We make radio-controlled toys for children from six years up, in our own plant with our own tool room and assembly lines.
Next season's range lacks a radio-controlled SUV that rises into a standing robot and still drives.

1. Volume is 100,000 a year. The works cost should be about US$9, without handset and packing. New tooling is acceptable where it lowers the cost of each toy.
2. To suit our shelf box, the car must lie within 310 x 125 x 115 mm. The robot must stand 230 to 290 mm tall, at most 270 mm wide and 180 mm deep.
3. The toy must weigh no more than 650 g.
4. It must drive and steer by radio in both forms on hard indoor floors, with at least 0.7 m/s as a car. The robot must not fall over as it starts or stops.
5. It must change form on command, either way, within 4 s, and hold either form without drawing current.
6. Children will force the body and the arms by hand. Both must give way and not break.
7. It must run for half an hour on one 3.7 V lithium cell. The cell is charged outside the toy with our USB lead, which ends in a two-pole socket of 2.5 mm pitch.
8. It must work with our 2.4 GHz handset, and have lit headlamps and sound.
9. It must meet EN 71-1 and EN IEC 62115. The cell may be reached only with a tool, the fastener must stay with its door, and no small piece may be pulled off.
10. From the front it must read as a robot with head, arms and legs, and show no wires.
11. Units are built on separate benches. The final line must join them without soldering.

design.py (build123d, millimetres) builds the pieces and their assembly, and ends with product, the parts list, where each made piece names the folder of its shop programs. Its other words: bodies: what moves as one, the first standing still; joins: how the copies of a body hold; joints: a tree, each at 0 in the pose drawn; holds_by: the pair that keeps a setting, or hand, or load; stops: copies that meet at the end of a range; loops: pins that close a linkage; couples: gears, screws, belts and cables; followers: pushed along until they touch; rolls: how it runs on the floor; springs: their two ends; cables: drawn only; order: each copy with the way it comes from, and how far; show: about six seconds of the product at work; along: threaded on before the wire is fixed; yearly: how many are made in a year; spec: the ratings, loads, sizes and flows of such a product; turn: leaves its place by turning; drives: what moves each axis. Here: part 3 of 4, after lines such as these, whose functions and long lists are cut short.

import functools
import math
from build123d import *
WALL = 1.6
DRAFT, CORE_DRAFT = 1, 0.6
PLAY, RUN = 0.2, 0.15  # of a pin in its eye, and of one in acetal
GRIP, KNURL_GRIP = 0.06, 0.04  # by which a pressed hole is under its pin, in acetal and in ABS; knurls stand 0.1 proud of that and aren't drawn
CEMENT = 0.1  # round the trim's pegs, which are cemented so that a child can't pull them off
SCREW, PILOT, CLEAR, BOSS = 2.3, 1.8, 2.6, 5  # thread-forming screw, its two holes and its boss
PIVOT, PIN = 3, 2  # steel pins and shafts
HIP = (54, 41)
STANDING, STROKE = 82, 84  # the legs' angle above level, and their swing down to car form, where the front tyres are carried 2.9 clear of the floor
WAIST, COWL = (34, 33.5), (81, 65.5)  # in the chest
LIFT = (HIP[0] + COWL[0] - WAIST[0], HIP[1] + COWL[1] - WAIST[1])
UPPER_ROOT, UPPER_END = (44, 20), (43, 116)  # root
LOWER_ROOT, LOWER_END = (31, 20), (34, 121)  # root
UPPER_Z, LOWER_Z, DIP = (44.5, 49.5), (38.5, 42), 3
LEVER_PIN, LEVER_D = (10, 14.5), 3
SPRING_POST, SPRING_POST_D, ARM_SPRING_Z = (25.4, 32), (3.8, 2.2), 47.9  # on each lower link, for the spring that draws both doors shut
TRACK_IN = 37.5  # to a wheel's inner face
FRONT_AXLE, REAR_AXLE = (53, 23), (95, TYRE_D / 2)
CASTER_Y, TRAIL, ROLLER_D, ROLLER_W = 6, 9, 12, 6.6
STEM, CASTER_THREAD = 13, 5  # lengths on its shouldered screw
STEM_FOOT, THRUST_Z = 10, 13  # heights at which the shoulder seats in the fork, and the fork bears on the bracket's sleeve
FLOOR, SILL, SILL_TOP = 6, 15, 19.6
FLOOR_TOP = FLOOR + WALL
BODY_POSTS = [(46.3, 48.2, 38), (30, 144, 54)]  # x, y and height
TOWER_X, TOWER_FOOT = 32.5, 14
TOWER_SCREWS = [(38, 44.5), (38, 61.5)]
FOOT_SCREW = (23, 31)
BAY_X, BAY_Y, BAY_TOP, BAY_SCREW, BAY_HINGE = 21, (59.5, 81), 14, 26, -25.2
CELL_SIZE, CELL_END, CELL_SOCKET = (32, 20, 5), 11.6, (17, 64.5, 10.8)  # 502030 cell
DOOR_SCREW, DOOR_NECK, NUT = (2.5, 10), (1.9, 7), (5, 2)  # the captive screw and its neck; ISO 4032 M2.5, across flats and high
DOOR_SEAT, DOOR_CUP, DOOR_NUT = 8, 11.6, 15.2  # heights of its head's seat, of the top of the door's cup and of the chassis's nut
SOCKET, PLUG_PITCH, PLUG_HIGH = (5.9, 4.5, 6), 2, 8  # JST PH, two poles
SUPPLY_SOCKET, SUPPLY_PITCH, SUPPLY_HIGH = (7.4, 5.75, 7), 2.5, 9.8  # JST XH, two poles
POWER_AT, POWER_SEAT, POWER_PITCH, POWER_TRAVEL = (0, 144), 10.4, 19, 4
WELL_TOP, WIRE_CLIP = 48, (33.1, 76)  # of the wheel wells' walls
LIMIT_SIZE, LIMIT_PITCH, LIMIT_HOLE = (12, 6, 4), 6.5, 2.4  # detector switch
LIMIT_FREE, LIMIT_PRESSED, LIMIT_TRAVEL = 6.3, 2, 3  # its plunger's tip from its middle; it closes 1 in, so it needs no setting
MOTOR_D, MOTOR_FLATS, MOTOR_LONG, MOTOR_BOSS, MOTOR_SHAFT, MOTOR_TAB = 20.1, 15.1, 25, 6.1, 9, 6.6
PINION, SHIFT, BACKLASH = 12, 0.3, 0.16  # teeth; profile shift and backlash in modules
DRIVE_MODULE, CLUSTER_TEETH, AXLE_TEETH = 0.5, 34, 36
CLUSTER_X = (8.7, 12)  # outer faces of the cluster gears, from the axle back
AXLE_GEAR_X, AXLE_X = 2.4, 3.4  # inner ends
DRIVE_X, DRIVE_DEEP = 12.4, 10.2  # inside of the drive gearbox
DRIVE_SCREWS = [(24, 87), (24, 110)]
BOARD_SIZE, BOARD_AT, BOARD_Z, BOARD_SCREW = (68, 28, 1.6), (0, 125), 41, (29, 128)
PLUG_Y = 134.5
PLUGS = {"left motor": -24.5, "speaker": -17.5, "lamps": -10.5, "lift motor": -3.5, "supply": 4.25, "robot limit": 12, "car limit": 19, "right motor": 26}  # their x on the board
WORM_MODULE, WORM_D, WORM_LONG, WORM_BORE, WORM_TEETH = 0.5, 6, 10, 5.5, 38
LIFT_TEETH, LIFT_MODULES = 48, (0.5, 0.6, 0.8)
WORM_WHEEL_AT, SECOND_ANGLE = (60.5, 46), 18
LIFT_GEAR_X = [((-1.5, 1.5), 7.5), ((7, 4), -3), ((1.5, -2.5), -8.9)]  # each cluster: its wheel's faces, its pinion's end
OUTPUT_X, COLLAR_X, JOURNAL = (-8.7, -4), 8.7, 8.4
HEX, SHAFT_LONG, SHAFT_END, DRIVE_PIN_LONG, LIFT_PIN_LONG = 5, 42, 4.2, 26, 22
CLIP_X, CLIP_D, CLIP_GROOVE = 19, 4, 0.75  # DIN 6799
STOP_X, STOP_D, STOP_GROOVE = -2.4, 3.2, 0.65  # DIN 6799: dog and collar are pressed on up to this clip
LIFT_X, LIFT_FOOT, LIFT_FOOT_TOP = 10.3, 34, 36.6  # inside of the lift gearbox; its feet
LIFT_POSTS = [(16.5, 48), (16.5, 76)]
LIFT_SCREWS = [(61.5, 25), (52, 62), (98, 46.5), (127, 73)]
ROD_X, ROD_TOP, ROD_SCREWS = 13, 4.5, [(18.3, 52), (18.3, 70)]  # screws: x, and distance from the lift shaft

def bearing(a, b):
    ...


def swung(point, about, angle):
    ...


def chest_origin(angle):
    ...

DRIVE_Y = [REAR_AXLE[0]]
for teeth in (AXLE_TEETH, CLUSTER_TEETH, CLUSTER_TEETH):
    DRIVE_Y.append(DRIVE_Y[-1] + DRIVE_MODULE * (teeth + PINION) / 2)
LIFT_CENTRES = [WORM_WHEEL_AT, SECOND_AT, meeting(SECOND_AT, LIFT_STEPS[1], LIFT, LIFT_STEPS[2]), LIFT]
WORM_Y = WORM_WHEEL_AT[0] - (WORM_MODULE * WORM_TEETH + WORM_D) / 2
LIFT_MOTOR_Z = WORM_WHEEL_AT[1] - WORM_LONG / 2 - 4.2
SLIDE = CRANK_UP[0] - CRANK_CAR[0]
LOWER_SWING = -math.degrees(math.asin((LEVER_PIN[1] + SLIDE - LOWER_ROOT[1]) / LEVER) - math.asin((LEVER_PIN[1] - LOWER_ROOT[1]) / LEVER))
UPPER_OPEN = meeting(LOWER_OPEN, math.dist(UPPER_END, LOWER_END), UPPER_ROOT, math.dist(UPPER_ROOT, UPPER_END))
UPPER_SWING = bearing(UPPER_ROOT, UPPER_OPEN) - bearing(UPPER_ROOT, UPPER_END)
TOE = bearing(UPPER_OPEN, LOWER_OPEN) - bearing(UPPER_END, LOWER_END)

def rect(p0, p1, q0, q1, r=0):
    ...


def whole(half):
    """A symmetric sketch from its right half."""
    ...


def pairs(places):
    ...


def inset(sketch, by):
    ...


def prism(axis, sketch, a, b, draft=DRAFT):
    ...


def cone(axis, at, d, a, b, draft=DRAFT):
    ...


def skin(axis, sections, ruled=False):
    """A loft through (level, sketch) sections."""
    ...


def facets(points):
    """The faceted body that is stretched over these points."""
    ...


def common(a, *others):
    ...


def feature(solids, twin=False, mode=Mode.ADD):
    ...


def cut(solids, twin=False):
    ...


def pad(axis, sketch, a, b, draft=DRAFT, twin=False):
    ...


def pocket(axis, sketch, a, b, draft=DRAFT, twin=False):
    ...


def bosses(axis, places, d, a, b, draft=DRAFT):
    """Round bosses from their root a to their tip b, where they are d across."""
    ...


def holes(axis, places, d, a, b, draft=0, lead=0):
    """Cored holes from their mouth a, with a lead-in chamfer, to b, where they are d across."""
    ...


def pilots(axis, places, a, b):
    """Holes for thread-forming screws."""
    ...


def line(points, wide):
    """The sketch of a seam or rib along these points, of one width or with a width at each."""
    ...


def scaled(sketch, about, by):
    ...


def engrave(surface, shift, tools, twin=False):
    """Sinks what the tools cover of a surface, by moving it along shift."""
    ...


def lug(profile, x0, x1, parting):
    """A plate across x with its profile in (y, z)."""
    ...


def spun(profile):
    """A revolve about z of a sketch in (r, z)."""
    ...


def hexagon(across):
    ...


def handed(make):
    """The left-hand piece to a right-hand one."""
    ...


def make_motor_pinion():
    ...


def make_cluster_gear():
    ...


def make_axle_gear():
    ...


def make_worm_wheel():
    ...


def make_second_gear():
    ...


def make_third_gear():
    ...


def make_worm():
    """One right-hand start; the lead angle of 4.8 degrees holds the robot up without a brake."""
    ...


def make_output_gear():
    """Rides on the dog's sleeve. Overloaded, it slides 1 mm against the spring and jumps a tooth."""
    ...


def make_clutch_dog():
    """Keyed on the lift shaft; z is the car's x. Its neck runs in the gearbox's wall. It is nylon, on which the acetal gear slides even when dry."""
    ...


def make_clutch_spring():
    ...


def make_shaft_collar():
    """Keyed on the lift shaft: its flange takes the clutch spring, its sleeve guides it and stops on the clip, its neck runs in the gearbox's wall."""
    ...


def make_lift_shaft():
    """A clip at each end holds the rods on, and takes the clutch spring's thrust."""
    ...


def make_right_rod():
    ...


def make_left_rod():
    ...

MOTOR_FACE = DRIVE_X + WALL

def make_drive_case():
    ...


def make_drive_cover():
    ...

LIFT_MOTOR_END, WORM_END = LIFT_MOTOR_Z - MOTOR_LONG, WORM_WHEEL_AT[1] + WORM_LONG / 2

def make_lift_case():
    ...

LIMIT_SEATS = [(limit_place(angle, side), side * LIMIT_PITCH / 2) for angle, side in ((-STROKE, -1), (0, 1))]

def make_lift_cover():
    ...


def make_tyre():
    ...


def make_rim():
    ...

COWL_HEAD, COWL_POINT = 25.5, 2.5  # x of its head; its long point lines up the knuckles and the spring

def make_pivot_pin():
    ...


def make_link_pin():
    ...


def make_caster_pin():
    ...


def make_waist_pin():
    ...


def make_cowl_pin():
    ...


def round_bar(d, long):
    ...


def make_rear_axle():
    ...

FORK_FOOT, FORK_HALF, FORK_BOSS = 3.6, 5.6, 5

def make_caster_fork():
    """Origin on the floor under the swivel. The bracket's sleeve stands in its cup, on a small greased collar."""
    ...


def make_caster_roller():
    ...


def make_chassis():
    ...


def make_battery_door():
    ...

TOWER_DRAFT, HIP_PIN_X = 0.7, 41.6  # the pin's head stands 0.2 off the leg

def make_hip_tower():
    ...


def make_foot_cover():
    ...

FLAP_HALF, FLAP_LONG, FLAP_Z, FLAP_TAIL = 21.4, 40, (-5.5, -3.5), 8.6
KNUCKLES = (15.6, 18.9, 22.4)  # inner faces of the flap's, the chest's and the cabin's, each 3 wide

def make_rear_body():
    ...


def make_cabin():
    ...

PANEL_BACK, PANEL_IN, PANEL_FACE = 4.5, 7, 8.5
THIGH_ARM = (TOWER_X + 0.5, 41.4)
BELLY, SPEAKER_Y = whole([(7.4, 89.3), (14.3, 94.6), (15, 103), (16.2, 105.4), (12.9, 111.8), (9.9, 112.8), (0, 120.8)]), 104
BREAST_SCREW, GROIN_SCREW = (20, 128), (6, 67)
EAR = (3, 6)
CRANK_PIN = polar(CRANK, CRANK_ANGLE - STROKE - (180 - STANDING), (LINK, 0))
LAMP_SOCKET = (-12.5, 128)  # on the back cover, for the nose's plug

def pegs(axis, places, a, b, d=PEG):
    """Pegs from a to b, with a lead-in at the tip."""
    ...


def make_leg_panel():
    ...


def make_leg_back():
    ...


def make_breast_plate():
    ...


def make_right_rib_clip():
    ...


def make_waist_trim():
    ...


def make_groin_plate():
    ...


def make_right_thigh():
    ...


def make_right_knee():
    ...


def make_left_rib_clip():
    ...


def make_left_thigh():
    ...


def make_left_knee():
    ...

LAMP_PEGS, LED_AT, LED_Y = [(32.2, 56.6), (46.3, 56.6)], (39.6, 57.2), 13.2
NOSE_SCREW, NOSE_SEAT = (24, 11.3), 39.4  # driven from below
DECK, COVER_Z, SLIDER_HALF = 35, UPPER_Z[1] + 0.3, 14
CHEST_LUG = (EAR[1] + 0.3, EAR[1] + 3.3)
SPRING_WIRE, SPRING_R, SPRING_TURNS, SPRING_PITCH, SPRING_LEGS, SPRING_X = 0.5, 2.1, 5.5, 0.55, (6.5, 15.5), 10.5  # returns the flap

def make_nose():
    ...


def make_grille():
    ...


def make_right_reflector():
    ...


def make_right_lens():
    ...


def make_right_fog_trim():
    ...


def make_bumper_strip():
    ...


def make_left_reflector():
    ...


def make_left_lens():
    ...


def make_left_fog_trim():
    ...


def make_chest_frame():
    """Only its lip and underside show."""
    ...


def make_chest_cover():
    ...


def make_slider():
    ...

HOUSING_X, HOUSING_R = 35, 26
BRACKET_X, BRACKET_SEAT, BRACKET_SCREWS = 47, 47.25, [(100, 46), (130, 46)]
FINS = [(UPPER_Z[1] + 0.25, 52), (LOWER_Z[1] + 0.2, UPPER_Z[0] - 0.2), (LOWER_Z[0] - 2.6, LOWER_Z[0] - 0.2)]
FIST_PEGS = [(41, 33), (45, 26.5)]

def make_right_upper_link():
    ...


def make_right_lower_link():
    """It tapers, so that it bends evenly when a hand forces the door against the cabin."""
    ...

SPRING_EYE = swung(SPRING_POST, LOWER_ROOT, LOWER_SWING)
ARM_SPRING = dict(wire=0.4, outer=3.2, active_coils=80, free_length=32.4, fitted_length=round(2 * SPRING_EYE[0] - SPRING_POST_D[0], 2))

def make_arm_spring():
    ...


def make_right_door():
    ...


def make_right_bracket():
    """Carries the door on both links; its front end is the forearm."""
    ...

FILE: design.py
@functools.cache
def make_right_fist():
    with BuildPart() as fist:
        pad("X", [(39, 23.4), (49.6, 23.4), (49.6, 38.5), (42.5, 39.4), (38, 35.5)], HOUSING_X, HOUSING_X - 3, 12)
        for k in range(4):  # fingers
            z, y = 23.6 + 3.2 * k, 34.6 + 0.25 * k * k
            pad("X", rect(y, 44, z, z + 2.8, 0.8), HOUSING_X, HOUSING_X - 3.6, 6)
        pad("X", line([(41.5, 37), (46, 36), (47.6, 30)], 2.6), HOUSING_X - 2, HOUSING_X - 3.7, 15)  # thumb
        pegs("X", FIST_PEGS, HOUSING_X, HOUSING_X + 1.8)
    return fist.part


def make_left_upper_link():
    return handed(make_right_upper_link)


def make_left_lower_link():
    return handed(make_right_lower_link)


def make_left_door():
    return handed(make_right_door)


def make_left_bracket():
    return handed(make_right_bracket)


def make_left_fist():
    return handed(make_right_fist)


# Flap and head: x across, y from the cowl pin toward the flap's tip, z toward the face

HEAD = whole([(5.6, 12.6, 2), (9.2, 15, 4), (11, 19.5, 8), (11, 28, 8), (8, 34, 8), (4, 36.8, 4)])
HEAD_MIDDLE, HEAD_SPLIT, HEAD_SCREW, HEAD_SEAT, HEAD_PEGS = (0, 24), 7, (0, 26), 2.5, pairs([(6, 19.5)])
NECK, NECK_ROOM = rect(-6.2, 6.2, 4.4, 16), rect(-4.7, 4.7, 5.9, 19)


def make_flap():
    outer, inner = FLAP_Z
    with BuildPart() as flap:
        pad("Z", whole([(FLAP_HALF, -FLAP_TAIL, 1), (FLAP_HALF, 10), (FLAP_HALF - 3.5, FLAP_LONG, 6)]), inner, outer, 3)
        for y in (12.4, 16.4):
            pad("Z", line([(9, y + 1.6), (20, y - 0.2)], 1.8), inner - 0.2, inner + 0.7, 30, twin=True)
        feature(lug([(-3.6, inner - 0.3), (5.5, inner - 0.3), (3, 3.1, 3), (-3.1, 3.1, 3)], KNUCKLES[0], KNUCKLES[0] + 3, inner - 0.3), twin=True)
        for side in (1, -1):
            holes("X", [(0, 0)], PIVOT + PLAY, side * (KNUCKLES[0] + 3), side * (KNUCKLES[0] - 1), lead=0.3)
        # a saddle holds the slack spring in line for the cowl pin; its long leg is hooked behind the chest cover afterwards
        r = SPRING_R + SPRING_WIRE / 2 + 0.1
        saddle = whole([(r + 1.5, inner - 0.3), (r + 1.2, 0.6), (r + 0.1, 0.6), (r, -r, r - 0.1)])
        feature(lug(saddle, SPRING_X + 0.9, SPRING_X + 2.3, inner - 0.3))
        pad("Z", rect(SPRING_X - 2, SPRING_X + 5, 0.4 - FLAP_TAIL, -3.4), inner - 0.2, -SPRING_R - SPRING_WIRE / 2)  # the spring's leg presses here
        bosses("Z", [HEAD_SCREW], BOSS, inner - 0.2, HEAD_SEAT)
        pad("Z", rect(-0.7, 0.7, HEAD_SCREW[1] - 5, HEAD_SCREW[1] - 2), inner - 0.2, inner + 1.4)  # keys the head
        pilots("Z", [HEAD_SCREW], HEAD_SEAT, inner)
    return flap.part


def head_half(levels, w=0):
    way = math.copysign(1, levels[-1][0] - HEAD_SPLIT)
    return skin("Z", [(z - way * w * (1 - by) / (1 - levels[-1][1]), scaled(HEAD, HEAD_MIDDLE, by - w / 12)) for z, by in levels])


def make_skull():
    levels = [(HEAD_SPLIT, 1), (2.5, 0.94), (-1, 0.8), (FLAP_Z[1] + 0.1, 0.6)]
    with BuildPart() as skull:
        feature([head_half(levels), prism("Z", NECK, HEAD_SPLIT, 1.5, 15)])
        cut([head_half(levels, 1.5), prism("Z", NECK_ROOM, HEAD_SPLIT, 3, 15)])
        bosses("Z", [HEAD_SCREW], 8.2, -2.4, HEAD_SEAT + WALL)
        pad("Z", rect(-2.1, 2.1, HEAD_SCREW[1] - 6.4, HEAD_SCREW[1] - 2), -2.4, FLAP_Z[1] + 2.9)  # over the key's slot
        holes("Z", [HEAD_SCREW], BOSS + 0.15, FLAP_Z[1], HEAD_SEAT, DRAFT)
        holes("Z", [HEAD_SCREW], CLEAR, HEAD_SEAT, HEAD_SEAT + WALL)
        pocket("Z", rect(-0.85, 0.85, HEAD_SCREW[1] - 5.2, HEAD_SCREW[1] - 2), FLAP_Z[1], FLAP_Z[1] + 1.5)
        feature([common(cone("Z", at, 4.4, -3, HEAD_SPLIT), head_half(levels, 0.7)) for at in HEAD_PEGS])
        holes("Z", HEAD_PEGS, PIN + CEMENT, HEAD_SPLIT, HEAD_SPLIT - 3, lead=0.3)
    return skull.part


def make_head_face():
    levels = [(HEAD_SPLIT, 1), (11, 0.94), (14.3, 0.76), (16.2, 0.46)]
    dome, both = head_half(levels), lambda points: facets([(s * x, y, z) for s in (1, -1) for x, y, z in points])
    with BuildPart() as face:
        feature([dome, prism("Z", NECK, HEAD_SPLIT, 12.5, 15)])
        feature([facets([(3, 23.2, HEAD_SPLIT), (11.8, 25.6, HEAD_SPLIT), (11.3, 33.2, HEAD_SPLIT), (4, 29.6, HEAD_SPLIT), (4, 24, 17.3), (5.6, 28.6, 16.4), (8.3, 26.4, 15.4), (11.1, 26.7, 11.2), (10.8, 31.8, 9.4)]),  # horned brow
                 facets([(9, 19.6, HEAD_SPLIT), (12, 20.6, HEAD_SPLIT), (12.6, 23.4, HEAD_SPLIT), (11.6, 26, HEAD_SPLIT), (9, 26, HEAD_SPLIT), (11.6, 23.4, 10.4), (9.6, 21, 10.6), (9.6, 25, 10.6)]),  # ear
                 facets([(5, 12.4, HEAD_SPLIT), (9.6, 14.4, HEAD_SPLIT), (10.4, 17.4, HEAD_SPLIT), (4, 16, HEAD_SPLIT), (5.2, 13.6, 14.4), (8.6, 16.4, 13), (4.6, 15.2, 15.2)])], twin=True)  # jaw
        feature([both([(4.7, 27, HEAD_SPLIT), (4.4, 38.6, HEAD_SPLIT), (3.4, 37.8, 10.4), (3.8, 34.6, 14.6), (3.4, 29.4, 16.9)]),  # crest
                 both([(3.4, 23.4, 12), (4.4, 29, 12), (2.4, 24, 17.2), (3, 27.6, 17.6), (0, 29.4, 17.7)]),  # forehead
                 both([(4.2, 14.6, 10), (4.2, 21, 10), (0, 23, 10), (3.7, 15.4, 16.4), (3.7, 20.5, 17.2), (1.6, 15.4, 17.6), (1.6, 20.8, 18.2), (0, 22.4, 17.8)]),  # mouth guard
                 both([(6, 11.6, HEAD_SPLIT), (6, 16, HEAD_SPLIT), (4.6, 12.4, 14.8), (4.4, 14.8, 16)])])  # chin
        engrave(dome, (0, 0, -0.7), [prism("Z", s, 18, 11, 0) for s in ([(4.6, 21.6), (8.4, 22.8), (9, 24.6), (5.4, 23.3)], line([(4.9, 19.4), (8.8, 21)], 0.7), line([(4.9, 17.5), (8.5, 19)], 0.7))], twin=True)  # eyes, cheek slats
        cut([head_half(levels, 1.5), prism("Z", NECK_ROOM, HEAD_SPLIT, 11, 15)])
        feature([common(cone("Z", at, 3.4, 16, HEAD_SPLIT), head_half(levels, 0.9)) for at in HEAD_PEGS])
        pegs("Z", HEAD_PEGS, HEAD_SPLIT, HEAD_SPLIT - 2.6, PIN)
    return face.part


def make_flap_spring():
    """Its coil lies along z; the short leg lies on the flap's tail, the long one on the chest cover."""
    short, long = SPRING_LEGS
    coil = Edge.make_helix(SPRING_PITCH, SPRING_PITCH * (SPRING_TURNS - (90 - STROKE) / 360), SPRING_R)
    flat = lambda way: Vector(way.X, way.Y).normalized()
    path = Wire([Edge.make_line(coil @ 0 - flat(coil % 0) * short, coil @ 0), coil, Edge.make_line(coil @ 1, coil @ 1 + flat(coil % 1) * long)])
    with BuildPart() as spring:
        with BuildSketch(Plane(path @ 0, z_dir=path % 0)):
            Circle(SPRING_WIRE / 2)
        sweep(path=path)
    return spring.part


# The board, and bought parts

def pole_x(name, pole):
    return PLUGS[name] + pole * (SUPPLY_PITCH if name == "supply" else PLUG_PITCH) / 2

def make_main_board():
    wide, deep, thick = BOARD_SIZE
    with BuildPart() as board:
        pad("Z", rect(-wide / 2, wide / 2, -deep / 2, deep / 2, 1), 0, thick, 0)
        holes("Z", pairs([(BOARD_SCREW[0], BOARD_SCREW[1] - BOARD_AT[1])]), 2.7, 0, thick)
        for name in PLUGS:
            holes("Z", [(pole_x(name, pole), PLUG_Y - BOARD_AT[1]) for pole in (1, -1)], 1 if name == "supply" else 0.75, 0, thick)
    return board.part


def socket(size, pitch, pins):
    """Two poles; its mouth is at +z, its key slot at -y."""
    wide, deep, high = size
    with BuildPart() as shroud:
        pad("Z", rect(-wide / 2, wide / 2, -deep / 2, deep / 2), 0, high, 0)
        pocket("Z", rect(0.5 - wide / 2, wide / 2 - 0.5, 0.5 - deep / 2, deep / 2 - 0.5), high, 1.5, 0)
        pocket("Z", rect(-0.6, 0.6, -deep, 0), high, 2.5, 0)
        if pins:
            bosses("Z", pairs([(pitch / 2, 0)]), 0.6, 0.5, -pins, 0)
    return shroud.part


def make_board_socket():
    return socket(SOCKET, PLUG_PITCH, 3.2)


def make_supply_socket():
    return socket(SUPPLY_SOCKET, SUPPLY_PITCH, 3.4)


def make_cell_socket():
    return socket(SUPPLY_SOCKET, SUPPLY_PITCH, 0)


def plug(size, top):
    """Drawn where it sits in its socket."""
    wide, deep, high = size
    body = rect(-wide / 2, wide / 2, -deep / 2, deep / 2)
    with BuildPart() as housing:
        pad("Z", inset(body, 0.5 - KNURL_GRIP / 4), 1.5, top, 0)
        pad("Z", inset(body, 0.1), high + 1, top, 0)
        pad("Z", rect(-0.5, 0.5, 0.1 - deep / 2, 0), 2.8, top, 0)  # key
    return housing.part


def make_plug():
    return plug(SOCKET, PLUG_HIGH)


def make_supply_plug():
    return plug(SUPPLY_SOCKET, SUPPLY_HIGH)


def make_motor():
    can = lambda less, a, b: common(cone("Z", (0, 0), MOTOR_D - less, a, b, 0), prism("Z", rect(-11, 11, (less - MOTOR_FLATS) / 2, (MOTOR_FLATS - less) / 2), a, b, 0))
    with BuildPart() as motor:
        feature(can(0, 0, 5 - MOTOR_LONG))
        fillet(motor.faces().sort_by(Axis.Z)[-1].edges(), 0.9)
        feature(can(1, 5 - MOTOR_LONG, -MOTOR_LONG))  # end cap
        bosses("Z", [(0, 0)], MOTOR_BOSS, -MOTOR_LONG - 1.5, 1.6, 0)  # both bearings
        pad("Z", rect(MOTOR_TAB - 0.2, MOTOR_TAB + 0.2, -1, 1), -MOTOR_LONG, -MOTOR_LONG - 3, 0, twin=True)  # terminals
        holes("Z", [(0, 0)], PIN + 0.04, 1.6, -2.6)
    return motor.part


def make_motor_shaft():
    with BuildPart() as shaft:
        feature(spun([(0, -2.5), (PIN / 2, -2.5), (PIN / 2, MOTOR_SHAFT - 0.2), (PIN / 2 - 0.2, MOTOR_SHAFT), (0, MOTOR_SHAFT)]))
    return shaft.part


LIMIT_THICK, LIMIT_TABS, LIMIT_TAB_END = LIMIT_SIZE[2], (-2, 2), -6


def make_limit_switch():
    long, wide, _ = LIMIT_SIZE
    with BuildPart() as case:
        pad("Z", rect(-long / 2, long / 2, -wide / 2, wide / 2, 0.4), 0, LIMIT_THICK, 0)
        feature([prism("Y", rect(x - 0.25, x + 0.25, LIMIT_THICK / 2 - 0.6, LIMIT_THICK / 2 + 0.6), -wide / 2, LIMIT_TAB_END, 0) for x in LIMIT_TABS])
        holes("Z", pairs([(LIMIT_PITCH / 2, 0)]), LIMIT_HOLE, 0, LIMIT_THICK)
        holes("Y", [(0, LIMIT_THICK / 2)], 2.1, wide / 2, 1 - LIMIT_TRAVEL)
    return case.part


def make_limit_plunger():
    with BuildPart() as plunger:
        bosses("Y", [(0, LIMIT_THICK / 2)], 2, 1, LIMIT_FREE, 0)
        fillet(plunger.edges().group_by(Axis.Y)[-1], 0.7)
    return plunger.part


POWER_TABS, POWER_HIGH, POWER_EAR = (-4.7, 0, 4.7), 11.2, 2


def make_power_switch():
    with BuildPart() as switch:
        pad("Z", rect(-11.7, 11.7, -3.45, 3.45, 1), 0, 0.5, 0)
        pad("Z", rect(-6.35, 6.35, -3.45, 3.45), 0, 8, 0)
        bosses("Z", pairs([(POWER_PITCH / 2, 0)]), 3.4, 0, POWER_EAR, 0)
        feature([prism("Z", rect(x - 0.3, x + 0.3, -0.9, 0.9), 8, POWER_HIGH, 0) for x in POWER_TABS])
        holes("Z", pairs([(POWER_PITCH / 2, 0)]), 2, 0, POWER_EAR)
        pocket("Z", rect(-2 - POWER_TRAVEL / 2, 2 + POWER_TRAVEL / 2, -1.55, 1.55), 0, 2, 0)
    return switch.part


def make_power_lever():
    with BuildPart() as lever:
        pad("Z", rect(-2, 2, -1.5, 1.5), 1.95, -4, 0)
    return lever.part


SPEAKER_TAB = (1.35, -8.9, -3.9)


def make_speaker():
    """Its rim's front lies on z = 0."""
    with BuildPart() as speaker:
        feature(spun([(14, 0), (12, 0), (12, -0.4), (9.3, -0.4), (4.9, -1.8), (2.5, -0.8, 8), (0, -0.6), (0, -5), (6.75, -5, 0.5), (6.75, -3.1), (11.4, -3.1), (11.7, -1.1), (14, -1.1)]))
        pad("Z", rect(-2.6, 2.6, SPEAKER_TAB[1] - 1.8, SPEAKER_TAB[1] + 1.8), -3.1, SPEAKER_TAB[2], 0)  # solder pads
    return speaker.part


def make_cell():
    long, wide, thick = CELL_SIZE
    with BuildPart() as cell:
        pad("X", rect(-wide / 2, wide / 2, 0, thick, 1.5), -long, -4.5, 0)
        pad("X", rect(0.75 - wide / 2, wide / 2 - 0.75, 0.7, thick - 0.7, 0.5), -4.5, 0, 0)  # protection board under tape
    return cell.part


def make_cell_pad():
    """Drawn free; the cell squeezes it by 30%, and has the rest to swell into."""
    with BuildPart() as foam:
        pad("Z", rect(-12, 12, -8, 8), 0, -2, 0)
    return foam.part


LED_LEG = 4


def make_led():
    with BuildPart() as led:
        feature(spun([(0, 0), (1.9, 0), (1.9, 1), (1.5, 1), (1.5, 5.16, 1.45), (0, 5.16)]))
        pad("Z", rect(1, 1.5, -0.25, 0.25), 0, -LED_LEG, 0, twin=True)
    return led.part


def pan_screw(d, long, head, high, point):
    with BuildPart() as screw:
        feature(spun([(0, -long), (d / 2 - point / 2, -long), (d / 2, point - long), (d / 2, 0), (head / 2, 0), (head / 2, 0.55 * high), (0.3 * head, high), (0, high)]))
        cut([prism(axis, [(-0.5 * d, high + 0.1), (-0.15 * d, 0.2 * high), (0.15 * d, 0.2 * high), (0.5 * d, high + 0.1)], -0.25, 0.25, 0) for axis in "XY"])  # cross recess
    return screw.part


@functools.cache
def tapping_screw(long):
    return pan_screw(SCREW, long, 4.4, 1.9, 1.8)


def make_caster_screw():
    """Its shoulder is tight in the fork, 3 deep, and turns in the bracket."""
    with BuildPart() as screw:
        add(pan_screw(SCREW, STEM + CASTER_THREAD, 5.2, 1.7, 0.6))
        bosses("Z", [(0, 0)], 7, 0, 0.4, 0)  # flange
        bosses("Z", [(0, 0)], PIVOT, 0, -STEM, 0)
    return screw.part


def make_door_screw():
    """Undone, it hangs by its neck in the battery door."""
    (d, long), (neck, free) = DOOR_SCREW, DOOR_NECK
    with BuildPart() as screw:
        add(pan_screw(d, long, 5, 2, 0.3))
        cut(spun([(neck / 2, 0), (d, 0), (d, -free), (neck / 2, -free)]))
    return screw.part


def make_nut():
    with BuildPart() as nut:
        feature(common(prism("Z", hexagon(NUT[0]), 0, NUT[1], 0), spun([(1.25, 0), (2.5, 0), (3, 0.4), (3, 1.6), (2.5, 2), (1.25, 2)])))
    return nut.part


def make_clip(groove, outside, thick):
    with BuildPart() as clip:
        feature(spun(rect(groove / 2, outside / 2, 0, thick)))
        pocket("Z", rect(0, outside, -0.42 * groove, 0.42 * groove), 0, thick, 0)
    return clip.part


# Where things stand

def on_x(x, at, way, angle=0):
    """On an axis across the car, pointing along way, and turned by angle from +y toward +z."""
    return Plane((x, *at), x_dir=(0, 1, 0), z_dir=(way, 0, 0)).location * Rot(0, 0, way * angle)


def facing(at, way):
    return Plane(at, z_dir=way).location


def meshed(angle, at, count, other, other_count):
    """The angle of the gear at other that meshes with this one."""
    way = bearing(at, other)
    return way + 180 + 180 / other_count - (angle - way) * count / other_count


def mirrored(side, at):
    return side * at[0], *at[1:]


SIDES = {"right": 1, "left": -1}
UP, DOWN, ACROSS = (0, 0, 1), (0, 0, -1), (1, 0, 0)
CHEST = Pos(0, *chest_origin(STANDING))
LEGS = Pos(0, *HIP) * Rot(180 - STANDING, 0, 0)
CABIN = Pos(0, *LIFT) * Rot(-STROKE, 0, 0) * Pos(0, -LIFT[0], -LIFT[1])
FLAP = CHEST * Pos(0, *COWL) * Rot(180 - STROKE, 0, 0)
DOORS = {side: CHEST * Pos(mirrored(side, UPPER_OPEN)) * Rot(0, 0, side * TOE) * Pos(-side * UPPER_END[0], -UPPER_END[1]) for side in (1, -1)}
DRIVE_AT = [(y, REAR_AXLE[1]) for y in DRIVE_Y]
DRIVE_ANGLES, LIFT_ANGLES = [0], [-STROKE]
for k, count in enumerate((AXLE_TEETH, CLUSTER_TEETH, CLUSTER_TEETH)):
    DRIVE_ANGLES.append(meshed(DRIVE_ANGLES[-1], DRIVE_AT[k], count, DRIVE_AT[k + 1], PINION))
    LIFT_ANGLES.insert(0, meshed(LIFT_ANGLES[0], LIFT_CENTRES[3 - k], LIFT_TEETH, LIFT_CENTRES[2 - k], PINION))
LIFT_GEARS = [on_x(faces[0], at, math.copysign(1, end - faces[0]), angle) for (faces, end), at, angle in zip(LIFT_GEAR_X, LIFT_CENTRES, LIFT_ANGLES)]
MOTORS = [*(on_x(side * MOTOR_FACE, DRIVE_AT[3], -side, 90) for side in (1, -1)), Pos(0, WORM_Y, LIFT_MOTOR_Z)]
WHEELS = [*(on_x(side * TRACK_IN, REAR_AXLE, side) for side in (1, -1)), *(DOORS[side] * on_x(side * TRACK_IN, FRONT_AXLE, side) for side in (1, -1))]
LIMITS = [seat.location for seat, _ in LIMIT_SEATS]
SOCKETS = [Pos(x, PLUG_Y, BOARD_Z + BOARD_SIZE[2]) for name, x in PLUGS.items() if name != "supply"]
SUPPLY_PLUG = Pos(PLUGS["supply"], PLUG_Y, BOARD_Z + BOARD_SIZE[2])
CELL_PLUG = Plane(CELL_SOCKET, x_dir=ACROSS, z_dir=(0, 1, 0)).location
LAMP_PLUG = LEGS * Pos(*LAMP_SOCKET, PANEL_BACK - 1.5) * Rot(180, 0, 0)
CELL_AT = (CELL_END, sum(BAY_Y) / 2, FLOOR_TOP)
LEDS = [CHEST * Pos(x, LED_Y + 1, z) * Rot(90, 0, 0) for x, z in pairs([LED_AT])]
SPRING = FLAP * Plane((SPRING_X, 0, 0), x_dir=DOWN, z_dir=ACROSS).location
ROLLER_AT = (CASTER_Y + TRAIL, ROLLER_D / 2)

if __name__ == "__main__":
    pivot_pin, link_pin, caster_pin, tyre, rim, cluster_gear = make_pivot_pin(), make_link_pin(), make_caster_pin(), make_tyre(), make_rim(), make_cluster_gear()
    assembly = Compound(children=[
        Location() * make_chassis(),  # Chassis-1
        Location() * make_rear_body(),  # Rear body-1
        Location() * make_hip_tower(),  # Hip tower-1
        Location() * make_foot_cover(),  # Foot cover-1
        Location() * make_battery_door(),  # Battery door-1
        Pos(0, CASTER_Y) * make_caster_fork(),  # Caster fork-1
        on_x(0, ROLLER_AT, 1) * make_caster_roller(),  # Caster roller-1
        on_x(FORK_HALF, ROLLER_AT, 1) * caster_pin,  # Caster pin-1
        Pos(0, CASTER_Y, STEM_FOOT + STEM) * make_caster_screw(),  # Caster screw-1
        Pos(0, 0, REAR_AXLE[1]) * make_drive_case(),  # Drive case-1
        Pos(0, 0, REAR_AXLE[1]) * make_drive_cover(),  # Drive cover-1
        *[place * make_motor() for place in MOTORS[:2]],  # Motor
        *[place * make_motor_shaft() for place in MOTORS[:2]],  # Motor shaft
        MOTORS[2] * make_motor(),  # Lift motor-1
        MOTORS[2] * make_motor_shaft(),  # Lift motor shaft-1
        *[on_x(side * (DRIVE_X - 0.2), DRIVE_AT[3], -side, DRIVE_ANGLES[3]) * make_motor_pinion() for side in (1, -1)],  # Motor pinion
        *[on_x(side * x, DRIVE_AT[k], -side, DRIVE_ANGLES[k]) * cluster_gear for k, x in enumerate(CLUSTER_X, 1) for side in (1, -1)],  # Cluster gear
        *[on_x(-DRIVE_PIN_LONG / 2, at, 1) * round_bar(PIN, DRIVE_PIN_LONG) for at in DRIVE_AT[1:3]],  # Drive gear shaft
        *[on_x(side * AXLE_GEAR_X, REAR_AXLE, side) * make_axle_gear() for side in (1, -1)],  # Axle gear
        *[on_x(side * AXLE_X, REAR_AXLE, side) * make_rear_axle() for side in (1, -1)],  # Rear axle
        *[place * rim for place in WHEELS],  # Rim
        *[place * tyre for place in WHEELS[:2]],  # Tyre
        *[place * tyre for place in WHEELS[2:]],  # Front tyre
        Location() * make_lift_case(),  # Lift case-1
        Location() * make_lift_cover(),  # Lift cover-1
        Pos(0, WORM_Y, WORM_WHEEL_AT[1] - WORM_LONG / 2) * Rot(0, 0, WORM_TEETH * LIFT_ANGLES[0] - 90) * make_worm(),  # Worm-1
        LIFT_GEARS[0] * make_worm_wheel(),  # Worm wheel-1
        LIFT_GEARS[1] * make_second_gear(),  # Second gear-1
        LIFT_GEARS[2] * make_third_gear(),  # Third gear-1
        *[on_x(-LIFT_PIN_LONG / 2, at, 1) * round_bar(PIN, LIFT_PIN_LONG) for at in LIFT_CENTRES[:3]],  # Lift gear shaft
        on_x(OUTPUT_X[0], LIFT, 1, -STROKE) * make_output_gear(),  # Output gear-1
        on_x(0, LIFT, 1, -STROKE) * make_clutch_dog(),  # Clutch dog-1
        on_x(OUTPUT_X[1], LIFT, 1) * make_clutch_spring(),  # Clutch spring-1
        on_x(COLLAR_X, LIFT, 1, -STROKE) * make_shaft_collar(),  # Shaft collar-1
        on_x(0, LIFT, 1, -STROKE) * make_lift_shaft(),  # Lift shaft-1
        *[on_x(side * (CLIP_X + 0.02), LIFT, side, 180 - STROKE) * make_clip(CLIP_D, 9, 0.7) for side in (1, -1)],  # Shaft clip
        on_x(STOP_X + 0.02, LIFT, 1, 180 - STROKE) * make_clip(STOP_D, 7, 0.6),  # Stop clip-1
        CABIN * Pos(ROD_X, *LIFT) * make_right_rod(),  # Right rod-1
        CABIN * Pos(-ROD_X, *LIFT) * make_left_rod(),  # Left rod-1
        CABIN * make_cabin(),  # Cabin-1
        Pos(*BOARD_AT, BOARD_Z) * make_main_board(),  # Main board-1
        *[place * make_board_socket() for place in SOCKETS],  # Board socket
        SUPPLY_PLUG * make_supply_socket(),  # Supply socket-1
        CELL_PLUG * make_cell_socket(),  # Cell socket-1
        LAMP_PLUG * make_board_socket(),  # Lamp socket-1
        *[place * make_plug() for place in (*SOCKETS, LAMP_PLUG)],  # Plug
        *[place * make_supply_plug() for place in (SUPPLY_PLUG, CELL_PLUG)],  # Supply plug
        Pos(CELL_AT) * make_cell(),  # Cell-1
        Pos(CELL_END - CELL_SIZE[0] / 2 - 2, CELL_AT[1], BAY_TOP) * make_cell_pad(),  # Cell pad-1
        Pos(*POWER_AT, POWER_SEAT) * make_power_switch(),  # Power switch-1
        Pos(POWER_AT[0] + POWER_TRAVEL / 2, POWER_AT[1], POWER_SEAT) * make_power_lever(),  # Power lever-1
        *[place * make_limit_switch() for place in LIMITS],  # Limit switch
        *[place * Pos(0, -pressed) * make_limit_plunger() for place, pressed in zip(LIMITS, (LIMIT_PRESSED, 0))],  # Limit plunger
        LEGS * make_leg_panel(),  # Leg panel-1
        LEGS * make_leg_back(),  # Leg back-1
        LEGS * make_breast_plate(),  # Breast plate-1
        LEGS * make_waist_trim(),  # Waist trim-1
        LEGS * make_groin_plate(),  # Groin plate-1
        LEGS * make_right_rib_clip(),  # Right rib clip-1
        LEGS * make_left_rib_clip(),  # Left rib clip-1
        LEGS * make_right_thigh(),  # Right thigh-1
        LEGS * make_left_thigh(),  # Left thigh-1
        LEGS * make_right_knee(),  # Right knee-1
        LEGS * make_left_knee(),  # Left knee-1
        LEGS * Pos(0, SPEAKER_Y, PANEL_IN) * make_speaker(),  # Speaker-1
        LEGS * on_x(EAR[1], CRANK_PIN, 1) * caster_pin,  # Crank pin-1
        CHEST * on_x(CHEST_LUG[1], WAIST, 1) * make_waist_pin(),  # Waist pin-1
        CHEST * on_x(COWL_HEAD, COWL, 1) * make_cowl_pin(),  # Cowl pin-1
        CHEST * make_nose(),  # Nose-1
        CHEST * make_grille(),  # Grille-1
        CHEST * make_bumper_strip(),  # Bumper strip-1
        CHEST * make_right_reflector(),  # Right reflector-1
        CHEST * make_left_reflector(),  # Left reflector-1
        CHEST * make_right_lens(),  # Right lens-1
        CHEST * make_left_lens(),  # Left lens-1
        CHEST * make_right_fog_trim(),  # Right fog trim-1
        CHEST * make_left_fog_trim(),  # Left fog trim-1
        *[place * make_led() for place in LEDS],  # LED
        CHEST * make_chest_frame(),  # Chest frame-1
        CHEST * make_chest_cover(),  # Chest cover-1
        CHEST * Pos(0, SLIDE) * make_slider(),  # Slider-1
        CHEST * Pos(UPPER_ROOT) * Rot(0, 0, UPPER_SWING) * make_right_upper_link(),  # Right upper link-1
        CHEST * Pos(mirrored(-1, UPPER_ROOT)) * Rot(0, 0, -UPPER_SWING) * make_left_upper_link(),  # Left upper link-1
        CHEST * Pos(LOWER_ROOT) * Rot(0, 0, LOWER_SWING) * make_right_lower_link(),  # Right lower link-1
        CHEST * Pos(mirrored(-1, LOWER_ROOT)) * Rot(0, 0, -LOWER_SWING) * make_left_lower_link(),  # Left lower link-1
        CHEST * on_x(-ARM_SPRING["fitted_length"] / 2, (SPRING_EYE[1], ARM_SPRING_Z), 1) * make_arm_spring(),  # Arm spring-1
        DOORS[1] * make_right_door(),  # Right door-1
        DOORS[-1] * make_left_door(),  # Left door-1
        DOORS[1] * make_right_bracket(),  # Right bracket-1
        DOORS[-1] * make_left_bracket(),  # Left bracket-1
        DOORS[1] * make_right_fist(),  # Right fist-1
        DOORS[-1] * make_left_fist(),  # Left fist-1
        FLAP * make_flap(),  # Flap-1
        FLAP * make_skull(),  # Skull-1
        FLAP * make_head_face(),  # Head face-1
        SPRING * make_flap_spring(),  # Flap spring-1
        *[on_x(side * HIP_PIN_X, HIP, side) * pivot_pin for side in (1, -1)],  # Hip pin
        *[DOORS[side] * on_x(side * (HOUSING_X - 0.1), FRONT_AXLE, -side) * pivot_pin for side in (1, -1)],  # Front axle
        *[DOORS[side] * Pos(*mirrored(side, UPPER_END), FINS[0][1] + 0.1) * link_pin for side in (1, -1)],  # Upper link pin
        *[DOORS[side] * facing((*mirrored(side, LOWER_END), FINS[2][0]), DOWN) * link_pin for side in (1, -1)],  # Lower link pin
        *[Pos(*at, REAR_AXLE[1] + WALL) * tapping_screw(8) for at in pairs(DRIVE_SCREWS)],  # Drive screw
        *[Pos(*at, BOARD_Z + BOARD_SIZE[2]) * tapping_screw(7) for at in pairs([BOARD_SCREW])],  # Board screw
        *[on_x(1.8, at, 1) * tapping_screw(8) for at in LIFT_SCREWS],  # Lift cover screw
        *[Pos(*at, LIFT_FOOT_TOP) * tapping_screw(8) for at in pairs(LIFT_POSTS)],  # Lift foot screw
        *[Pos(*at, TOWER_FOOT + WALL) * tapping_screw(7) for at in pairs(TOWER_SCREWS)],  # Tower screw
        *[facing((*at, SILL - WALL), DOWN) * tapping_screw(8) for at in pairs([FOOT_SCREW])],  # Foot screw
        *[facing((x, y, top - WALL), DOWN) * tapping_screw(8) for x, y, top in pairs(BODY_POSTS)],  # Body screw
        facing((BAY_SCREW, CELL_AT[1], DOOR_SEAT), DOWN) * make_door_screw(),  # Door screw-1
        Pos(BAY_SCREW, CELL_AT[1], DOOR_CUP - NUT[1]) * make_nut(),  # Keeper nut-1
        Pos(BAY_SCREW, CELL_AT[1], DOOR_NUT) * make_nut(),  # Door nut-1
        *[facing((POWER_AT[0] + side * POWER_PITCH / 2, POWER_AT[1], POWER_SEAT - WALL), DOWN) * pan_screw(2, 4, 4, 1.6, 0.3) for side in (1, -1)],  # Switch screw
        *[seat.location * Pos(x, 0, LIMIT_THICK) * tapping_screw(8) for seat, x in LIMIT_SEATS],  # Limit screw
        *[CABIN * facing((x, LIFT[0] - far, LIFT[1] + ROD_TOP - 2.56), DOWN) * tapping_screw(8) for x, far in pairs(ROD_SCREWS)],  # Rod screw
        *[LEGS * facing((*at, PANEL_BACK - 1.5), DOWN) * tapping_screw(8) for at in pairs([GROIN_SCREW])],  # Groin screw
        *[LEGS * facing((*at, PANEL_BACK - 1.5), DOWN) * tapping_screw(12) for at in pairs([BREAST_SCREW])],  # Breast screw
        *[CHEST * Pos(*at, COVER_Z + WALL) * tapping_screw(8) for at in pairs([UPPER_ROOT, LOWER_ROOT])],  # Chest screw
        *[CHEST * facing((*at, NOSE_SEAT - WALL), DOWN) * tapping_screw(8) for at in pairs([NOSE_SCREW])],  # Nose screw
        *[DOORS[side] * on_x(side * BRACKET_SEAT, at, -side) * tapping_screw(6) for at in BRACKET_SCREWS for side in (1, -1)],  # Bracket screw
        FLAP * Pos(*HEAD_SCREW, HEAD_SEAT + WALL) * tapping_screw(7),  # Head screw-1
    ])


# The product

def at_(place, *point):
    return [round(v, 3) for v in (place * Pos(*point)).position]


def way_(place, *way):
    return [round(v, 4) for v in (place * Pos(*way)).position - place.position]


def copies(name, *numbers):
    return [f"{name}-{k}" for k in numbers]


def ones(*names):
    return [f"{name}-1" for name in names]


def both(*names):
    return [f"{hand} {name}-1" for name in names for hand in ("Right", "Left")]


def made(material, finish, *names, **more):
    return {name.removesuffix("-1"): {"folder": name.removesuffix("-1").lower().replace(" ", "_"), "material": material, "finish": finish, **more} for name in names}


def bought(what, *names, **more):
    return {name: {"bought": what, **more} for name in names}


def hinge(name, on, at, axis=ACROSS, **more):
    return {"name": name, "type": "hinge", "on": on, "moves": name, "at": list(at), "axis": list(axis), **more}


def put(names, way, travel):
    """Steps that bring these copies in one by one."""
    return [{"put": name if isinstance(name, list) else [name], "from": list(way), "travel": travel} for name in names]


def rolled_in(name, k, count):
    """A gear of the drive comes down beside the pinion behind it, and rolls on that into its bearings."""
    pitch_point = [0, DRIVE_Y[k] + DRIVE_MODULE * count / 2, REAR_AXLE[1]]
    return {"put": [name], "turn": {"at": pitch_point, "axis": list(LEFT), "angle": 15}, "path": [[0, -1.15, 0.25], [0, 0, 30]]}


def group(name, first, *steps):
    return {"group": name, "steps": [{"put": first}, *(step for some in steps for step in some)]}


def lead(colour, d, *points):
    """A wire through (body, place, point, heading)."""
    return {"d": d, "finish": f"{colour} PVC", "through": [[body, at_(place, *point), way_(place, *Vector(heading).normalized())] for body, place, point, heading in points]}


def on(body, place, *points):
    return [(body, place, point[:3], point[3]) for point in points]


def base(*points):
    return on("base", Location(), *points)


def plugged(name, pole, height):
    """The end of a lead that comes from the front at this height and drops into its plug."""
    x, top = pole_x(name, pole), BOARD_Z + BOARD_SIZE[2] + (SUPPLY_HIGH if name == "supply" else PLUG_HIGH)
    return base((x, PLUG_Y - 7, height, REAR), (x, PLUG_Y, top, DOWN))


FRONT, REAR, LEFT = (0, -1, 0), (0, 1, 0), (-1, 0, 0)
POWER_WIRE, SIGNAL_WIRE, POLES = 1, 0.7, (("red", -1), ("black", 1))  # 26 and 30 AWG
BLUE, SILVER, BLACK = "#0b5fc0 paint", "silver paint", "#101012 plastic"
POM, LIMIT_NAME = "acetal (POM)", "detector limit switch 12 x 6 x 4, 0.1 A, plunger closes at 1 mm of its 3 mm travel"
MOTOR_NAME, LIFT_MOTOR_NAME = (f"small brushed DC motor 130, 3.7 V, {winding}, knurled shaft" for winding in ("9000 rpm, 5 ohm", "13000 rpm, 1.9 ohm"))
POWER_NAME = "slide switch SPDT 12.7 x 6.9 with tapped ears, 4 mm travel, 3 A"

cables = []
for colour, pole in POLES:
    top, tab = BOARD_Z + BOARD_SIZE[2] + PLUG_HIGH, MOTOR_FACE + MOTOR_LONG + 3
    for hand, side in SIDES.items():
        x, z, out = pole_x(f"{hand} motor", pole), REAR_AXLE[1] - side * pole * MOTOR_TAB, tab + 5.5 + side * pole
        cables.append(lead(colour, POWER_WIRE, *base((side * tab, DRIVE_Y[3], z, (side, 0, 0)), (side * out, DRIVE_Y[3], z + 6, UP), (side * (out - 2), PLUG_Y - 1, top, UP),
                                                     ((side * out + x) / 2, PLUG_Y, top + 8 + side * pole, (-side, 0, 0)), (x, PLUG_Y, top, DOWN))))
    tab = (pole * MOTOR_TAB, WORM_Y + 1, LIFT_MOTOR_END - 2.6, REAR)
    cables.append(lead(colour, POWER_WIRE, *base(tab, (-11, 54.5 + pole * 0.6, 9, LEFT), (-15, 54.5 + pole * 0.6, 13.5, UP), (-22.5 - pole * 0.6, 66, 24, REAR),
                                                 (-19 - pole * 0.6, 112, 47, (0.2, 1, 0.5))), *plugged("lift motor", pole, 58)))
    x, y, z = CELL_SOCKET
    x, lane = x + pole * SUPPLY_PITCH / 2, 23 + pole * 0.6
    cables.append(lead(colour, POWER_WIRE, *base((CELL_END, 78.6 + pole * 0.6, z - 0.6, ACROSS), (x, y + SUPPLY_HIGH, z, FRONT))))  # the cell's own leads, drawn short
    rise = base((x, y, z, FRONT), (x, y - 3.5, BAY_TOP + 0.5, UP), (lane, 68, 22, REAR), (lane, 77, 32, UP), (lane, 86, 54, REAR), (lane - 1, 103, 48, REAR))  # slack, so that the plugs come out of the bay
    if colour == "black":
        cables.append(lead(colour, POWER_WIRE, *rise, *base((15, 119, 56, (-0.6, 1, 0.5))), *plugged("supply", pole, 59)))
    else:
        tabs = [(POWER_AT[0] + x, POWER_AT[1], POWER_SEAT + POWER_HIGH) for x in POWER_TABS]
        cables.append(lead(colour, POWER_WIRE, *rise, *base((8, 134, 62, REAR), (tabs[2][0], POWER_AT[1], 48, DOWN), (*tabs[2], DOWN))))
        x, top = pole_x("supply", pole), BOARD_Z + BOARD_SIZE[2] + SUPPLY_HIGH
        cables.append(lead(colour, POWER_WIRE, *base((*tabs[1], UP), (tabs[1][0], POWER_AT[1], top, UP), (x / 2, (POWER_AT[1] + PLUG_Y) / 2, top + 5, FRONT), (x, PLUG_Y, top, DOWN))))
    tab = (LIMIT_TABS[pole > 0], LIMIT_TAB_END, LIMIT_THICK / 2, FRONT)
    cables.append(lead("white", SIGNAL_WIRE, *on("base", LIMITS[0], tab), *base((17.5, 85.5 + pole * 0.8, 52, (0.3, 0, -1)), (18.5 + pole * 0.5, 95, 47, REAR), (18.5 + pole * 0.5, 114, 51, (-0.3, 1, 0.5))), *plugged("robot limit", pole, 57)))
    cables.append(lead("grey", SIGNAL_WIRE, *on("base", LIMITS[1], tab), *base((16 + pole * 0.5, 121, 90 + pole * 0.5, REAR), (18 + pole * 0.5, 126, 80, DOWN)),
                       *base((pole_x("car limit", pole), PLUG_Y, top, DOWN))))
    for name, colours, row in (("speaker", ("yellow", "green"), 0), ("lamps", ("orange", "blue"), 1)):
        lane = pole * 0.4 + 0.8 - 1.6 * row
        x, grip = lane - sum(THIGH_ARM) / 2, (pole * 0.35 - WIRE_CLIP[0], WIRE_CLIP[1], WELL_TOP - 2.2 + 0.7 * row)
        start = [(body, place, point, -Vector(heading)) for body, place, point, heading in reversed(plugged(name, pole, 57))]
        start += base((grip[0] + 4, 100, grip[2] + 4, (-0.3, -1, -0.2)), (*grip, FRONT), (x + 3, 69, 52, (-0.3, -0.4, 1)), (x, 63.5, 60.5, FRONT))  # 14 mm of slack for the hip, all in front of the wheel well
        up = on("legs", LEGS, (x, 10, -4, (0, 0.2, 1)), (x, 22, 0.8, (0, 1, 0.2)), (x + 1, 41, 5.6, REAR), (lane - 33, 60, 5.6, (0.3, 1, 0)))
        if name == "speaker":
            end = on("legs", LEGS, (lane - 14, 76, 5.6, (1, 0.1, 0)), (-pole * SPEAKER_TAB[0], 83, 5.4, REAR), (-pole * SPEAKER_TAB[0], SPEAKER_Y + SPEAKER_TAB[1], PANEL_IN + SPEAKER_TAB[2] - SIGNAL_WIRE / 2, REAR))
        else:
            lane, leg, pin = pole * 0.4, pole * 1.25, pole * PLUG_PITCH / 2
            end = on("legs", LEGS, (lane - 17.5, 92, 5.6, (0.1, 1, 0)), (lane - 17.5, 110, 5.6, REAR), (LAMP_SOCKET[0] + pin, LAMP_SOCKET[1] - 0.3, 5.6, REAR))
            led = (leg - LED_AT[0], LED_Y + 1 + LED_LEG, LED_AT[1])
            cables.append(lead(colours[pole > 0], SIGNAL_WIRE, *on("legs", LAMP_PLUG, (pin, 0, PLUG_HIGH, UP), (lane, -6, PLUG_HIGH + 5, FRONT)),
                               *on("chest", CHEST, (lane + LAMP_SOCKET[0], 38, 46, (0, -0.5, 1)), (lane + LAMP_SOCKET[0], 36.5, 52, (-0.2, -0.2, 1)), (-21, 30 + lane, 56.6, (-1, -0.4, 0)),
                                   (-30, 27 + lane, 56.6, (-1, -0.3, 0)), (*led, FRONT))))
            cables.append(lead(colours[pole > 0], SIGNAL_WIRE, *on("chest", CHEST, (*led, REAR), (-30, 23 - pole * 0.5, 56.6, ACROSS), (30, 23 - pole * 0.5, 56.6, ACROSS), (-led[0], *led[1:], FRONT))))
        cables.append(lead(colours[pole > 0], SIGNAL_WIRE, *start, *up, *end))

FACE, BACK = way_(LEGS, *UP), way_(LEGS, *DOWN)
PLUG_OF = {name: f"Plug-{k}" for k, name in enumerate((name for name in PLUGS if name != "supply"), 1)}
NOSE_PLUG = f"Plug-{len(PLUG_OF) + 1}"
DRIVE_RATIO = AXLE_TEETH * CLUSTER_TEETH ** 2 / PINION ** 3
LIFT_RATIO = WORM_TEETH * (LIFT_TEETH / PINION) ** 3
bodies, joints, loops, couples, joins, arms = {}, [], [], [], [], []

for k, (hand, side) in enumerate(SIDES.items(), 1):
    named, door, out = lambda piece: f"{hand.title()} {piece}-1", DOORS[side], way_(DOORS[side], side, 0, 0)
    train = {f"{hand} wheel": f"Axle gear-{k}", f"{hand} near gear": f"Cluster gear-{k}", f"{hand} far gear": f"Cluster gear-{k + 2}", f"{hand} rotor": f"Motor pinion-{k}"}
    bodies |= {name: [gear] for name, gear in train.items()}
    bodies[f"{hand} wheel"] += [f"Rear axle-{k}", f"Rim-{k}", f"Tyre-{k}"]
    bodies[f"{hand} rotor"].append(f"Motor shaft-{k}")
    bodies |= {f"{hand} upper link": [named("upper link")], f"{hand} lower link": [named("lower link")], f"{hand} front wheel": [f"Front axle-{k}", f"Rim-{k + 2}", f"Front tyre-{k}"],
               f"{hand} door": [named("door"), named("bracket"), named("fist"), f"Upper link pin-{k}", f"Lower link pin-{k}", *copies("Bracket screw", k, k + 2)]}
    joints += [hinge(name, "base", (side * 6, *at)) for name, at in zip(train, DRIVE_AT)]
    couples += [{"follows": fast, "drive": slow, "ratio": -count / PINION, "between": [train[fast], train[slow]]} for slow, fast, count in zip(train, list(train)[1:], (AXLE_TEETH, CLUSTER_TEETH, CLUSTER_TEETH))]
    joints += [hinge(f"{hand} upper link", "chest", at_(CHEST, *mirrored(side, UPPER_ROOT), UPPER_Z[0]), UP), hinge(f"{hand} lower link", "chest", at_(CHEST, *mirrored(side, LOWER_ROOT), LOWER_Z[1]), UP),
               hinge(f"{hand} door", f"{hand} upper link", at_(door, *mirrored(side, UPPER_END), sum(UPPER_Z) / 2), UP), hinge(f"{hand} front wheel", f"{hand} door", at_(door, side * (TRACK_IN + 2), *FRONT_AXLE), out)]
    loops += [{"between": [f"{hand} lower link", f"{hand} door"], "at": at_(door, *mirrored(side, LOWER_END), sum(LOWER_Z) / 2), "axis": list(UP)},
              {"between": ["slider", f"{hand} lower link"], "type": "slot", "along": list(ACROSS), "at": at_(CHEST, *mirrored(side, swung(LEVER_PIN, LOWER_ROOT, LOWER_SWING)), DECK + 2), "axis": list(UP)}]
    joins += [[a, b, "press"] for a, b in (
        (f"Motor pinion-{k}", f"Motor shaft-{k}"), (f"Axle gear-{k}", f"Rear axle-{k}"), (f"Rim-{k}", f"Rear axle-{k}"), (f"Rim-{k + 2}", f"Front axle-{k}"), (f"Hip pin-{k}", "Hip tower-1"),
        (f"Tyre-{k}", f"Rim-{k}"), (f"Front tyre-{k}", f"Rim-{k + 2}"), (named("rod"), "Lift shaft-1"), (f"Upper link pin-{k}", named("bracket")), (f"Lower link pin-{k}", named("bracket")))]
    joins += [[a, b, "glue"] for a, b in ((named("rib clip"), "Breast plate-1"), (named("thigh"), "Leg panel-1"), (named("knee"), "Leg panel-1"), (named("lens"), "Nose-1"),
                                          (named("fog trim"), "Nose-1"), (f"LED-{k}", "Nose-1"), (named("fist"), named("door")))]
    arms += [group(f"{hand} front wheel", [f"Rim-{k + 2}"], put([f"Front tyre-{k}"], out, 25)), group(f"{hand} rear wheel", [f"Rim-{k}"], put([f"Tyre-{k}"], (side, 0, 0), 25)),
             group(f"{hand} arm", [named("door")], put([f"Front axle-{k}", named("fist"), named("bracket"), *copies("Bracket screw", k, k + 2)], [-v for v in out], 25), put([f"@{hand} front wheel"], out, 25))]
lift_train = {"lift": "Output gear-1", "third gear": "Third gear-1", "second gear": "Second gear-1", "worm wheel": "Worm wheel-1"}
couples += [{"follows": fast, "drive": slow, "ratio": -LIFT_TEETH / PINION, "between": [lift_train[fast], lift_train[slow]]} for slow, fast in zip(lift_train, list(lift_train)[1:])]

product = {
    "name": "Radio-controlled SUV that rises into a robot",
    "yearly": 100000,
    "pieces": {
        **made("ABS", BLUE, "Rear body", "Foot cover", "Breast plate", "Groin plate", "Nose", *both("thigh")),
        **made("ABS", BLUE, *both("door"), inside=BLACK),
        **made("ABS", "#101a26 paint", "Flap"),
        **made("ABS", SILVER, "Rim", inside=BLACK),
        **made("ABS", SILVER, "Waist trim", "Bumper strip", *both("rib clip", "knee", "reflector", "fog trim", "fist")),
        **made("ABS", BLACK, "Chassis", "Hip tower", "Battery door", "Drive case", "Drive cover", "Lift case", "Lift cover", "Cabin", "Leg panel", "Leg back", "Grille", "Chest frame", "Chest cover",
               "Skull", "Head face", *both("bracket")),
        **made("PC", "clear", *both("lens")),
        **made("TPE", "black rubber", "Tyre", "Front tyre", folder="tyre"),
        **made("PA6", "white plastic", "Clutch dog"),
        **made(POM, "white plastic", "Caster fork", "Caster roller", "Motor pinion", "Cluster gear", "Axle gear", "Worm", "Worm wheel", "Second gear", "Third gear", "Output gear", "Shaft collar", "Slider"),
        **made(POM, BLACK, *both("rod", "upper link", "lower link")),
        **made("cold-heading steel C10C", "nickel", "Rear axle", "Waist pin", "Cowl pin"),
        **made("cold-heading steel C10C", "nickel", "Caster pin", "Crank pin", folder="caster_pin"),
        **made("cold-heading steel C10C", "nickel", "Hip pin", "Front axle", folder="pivot_pin"),
        **made("cold-heading steel C10C", "nickel", "Upper link pin", "Lower link pin", folder="link_pin"),
        **made("free-cutting steel 11SMnPb30", "nickel", "Lift shaft"),
        **made("spring steel", "steel", "Clutch spring", "Arm spring"),
        **made("spring steel", "steel", "Flap spring", flexible=True),
        **made("FR4", "green", "Main board"),
        **bought(MOTOR_NAME, "Motor", material="steel", finish="zinc steel", grams=16.6),
        **bought(MOTOR_NAME, "Motor shaft", material="steel", finish="steel", grams=0.27),
        **bought(LIFT_MOTOR_NAME, "Lift motor", material="steel", finish="zinc steel", grams=16.6),
        **bought(LIFT_MOTOR_NAME, "Lift motor shaft", material="steel", finish="steel", grams=0.27),
        **bought(LIMIT_NAME, "Limit switch", material="PBT", finish="black plastic", grams=0.5),
        **bought(LIMIT_NAME, "Limit plunger", material="PBT", finish="red plastic", grams=0.01),
        **bought(POWER_NAME, "Power switch", material="steel", finish="nickel", grams=2,
                 threads=[{"male": False, "d": 2, "pitch": 0.4, "from": [x, 0, 0], "to": [x, 0, POWER_EAR]} for x in (POWER_PITCH / 2, -POWER_PITCH / 2)]),
        **bought(POWER_NAME, "Power lever", material="PA6", finish="black plastic", grams=0.1),
        **bought("toy speaker 28 mm, 8 ohm, 0.5 W", "Speaker", material="zinc steel", finish="black", grams=5.5),
        **bought("lithium polymer pouch cell 502030, 3.7 V, 250 mAh, 20 C, with protection board and thermistor", "Cell", material="foil pouch, lithium polymer", finish="silver foil", grams=6.5),
        **bought("self-adhesive foam pad 24 x 16 x 2", "Cell pad", material="foam", finish="black foam", grams=0.05),
        **bought("JST PH socket, 2 poles, 2 A, for a board", "Board socket", "Lamp socket", material="PA6", finish="white plastic", grams=0.15),
        **bought("JST PH plug, 2 poles, 2 A, keyed", "Plug", material="PA6", finish="white plastic", grams=0.1),
        **bought("JST XH socket, 2 poles, 3 A, for a board", "Supply socket", material="PA6", finish="white plastic", grams=0.25),
        **bought("JST XH socket, 2 poles, 3 A, on leads", "Cell socket", material="PA6", finish="white plastic", grams=0.25),
        **bought("JST XH plug, 2 poles, 3 A, keyed", "Supply plug", material="PA6", finish="white plastic", grams=0.2),
        **bought("LED 3", "LED", finish="clear"),
        **bought(f"ISO2338 2x{DRIVE_PIN_LONG}", "Drive gear shaft"), **bought(f"ISO2338 2x{LIFT_PIN_LONG}", "Lift gear shaft"),
        **bought(f"DIN6799 {CLIP_D}", "Shaft clip"), **bought(f"DIN6799 {STOP_D}", "Stop clip"), **bought("ISO4032 M2.5", "Door nut", "Keeper nut"),
        **bought("captive pan head screw M2.5 x 10, neck 1.9 x 7", "Door screw", material="steel", finish="nickel",
                 threads=[{"male": True, "d": DOOR_SCREW[0], "pitch": 0.45, "from": [0, 0, -DOOR_NECK[1]], "to": [0, 0, -DOOR_SCREW[1]]}]),
        **bought("TAPPING 2.3x6", "Bracket screw"), **bought("TAPPING 2.3x7", "Board screw", "Tower screw", "Head screw"),
        **bought("TAPPING 2.3x8", "Drive screw", "Lift cover screw", "Lift foot screw", "Foot screw", "Body screw", "Rod screw", "Groin screw", "Chest screw", "Nose screw", "Limit screw"),
        **bought("TAPPING 2.3x12", "Breast screw"),
        **bought("ISO7045 M2x4", "Switch screw"),  # locked with a drop of varnish
        **bought("flange-head shouldered tapping screw 2.3 x 5, shoulder 3 x 13", "Caster screw", material="steel", finish="nickel",
                 threads=[{"male": True, "d": SCREW, "pitch": -1, "from": [0, 0, -STEM], "to": [0, 0, -STEM - CASTER_THREAD]}]),
    },
    "bodies": {
        "base": ["Chassis-1"],
        "lift": [*ones("Cabin", "Lift shaft", "Output gear", "Clutch dog", "Clutch spring", "Shaft collar", "Stop clip"), *both("rod"), *copies("Shaft clip", 1, 2), *copies("Rod screw", 1, 2, 3, 4)],
        "legs": [*ones("Leg panel", "Leg back", "Breast plate", "Waist trim", "Groin plate", "Speaker", "Crank pin", "Lamp socket"), NOSE_PLUG, *both("rib clip", "thigh", "knee"), *copies("Groin screw", 1, 2), *copies("Breast screw", 1, 2)],
        "chest": [*ones("Chest frame", "Chest cover", "Nose", "Grille", "Bumper strip", "Waist pin", "Cowl pin", "Flap spring", "Arm spring"), *both("reflector", "lens", "fog trim"), *copies("LED", 1, 2),
                  *copies("Chest screw", 1, 2, 3, 4), *copies("Nose screw", 1, 2)],
        "head": ones("Flap", "Skull", "Head face", "Head screw"),
        "slider": ["Slider-1"],
        "caster": ones("Caster fork", "Caster pin", "Caster screw"), "roller": ["Caster roller-1"],
        "lift rotor": ones("Worm", "Lift motor shaft"), **{name: [gear] for name, gear in lift_train.items() if name != "lift"},
        "robot limit": ["Limit plunger-1"], "car limit": ["Limit plunger-2"], "power": ["Power lever-1"],
        **bodies,
    },
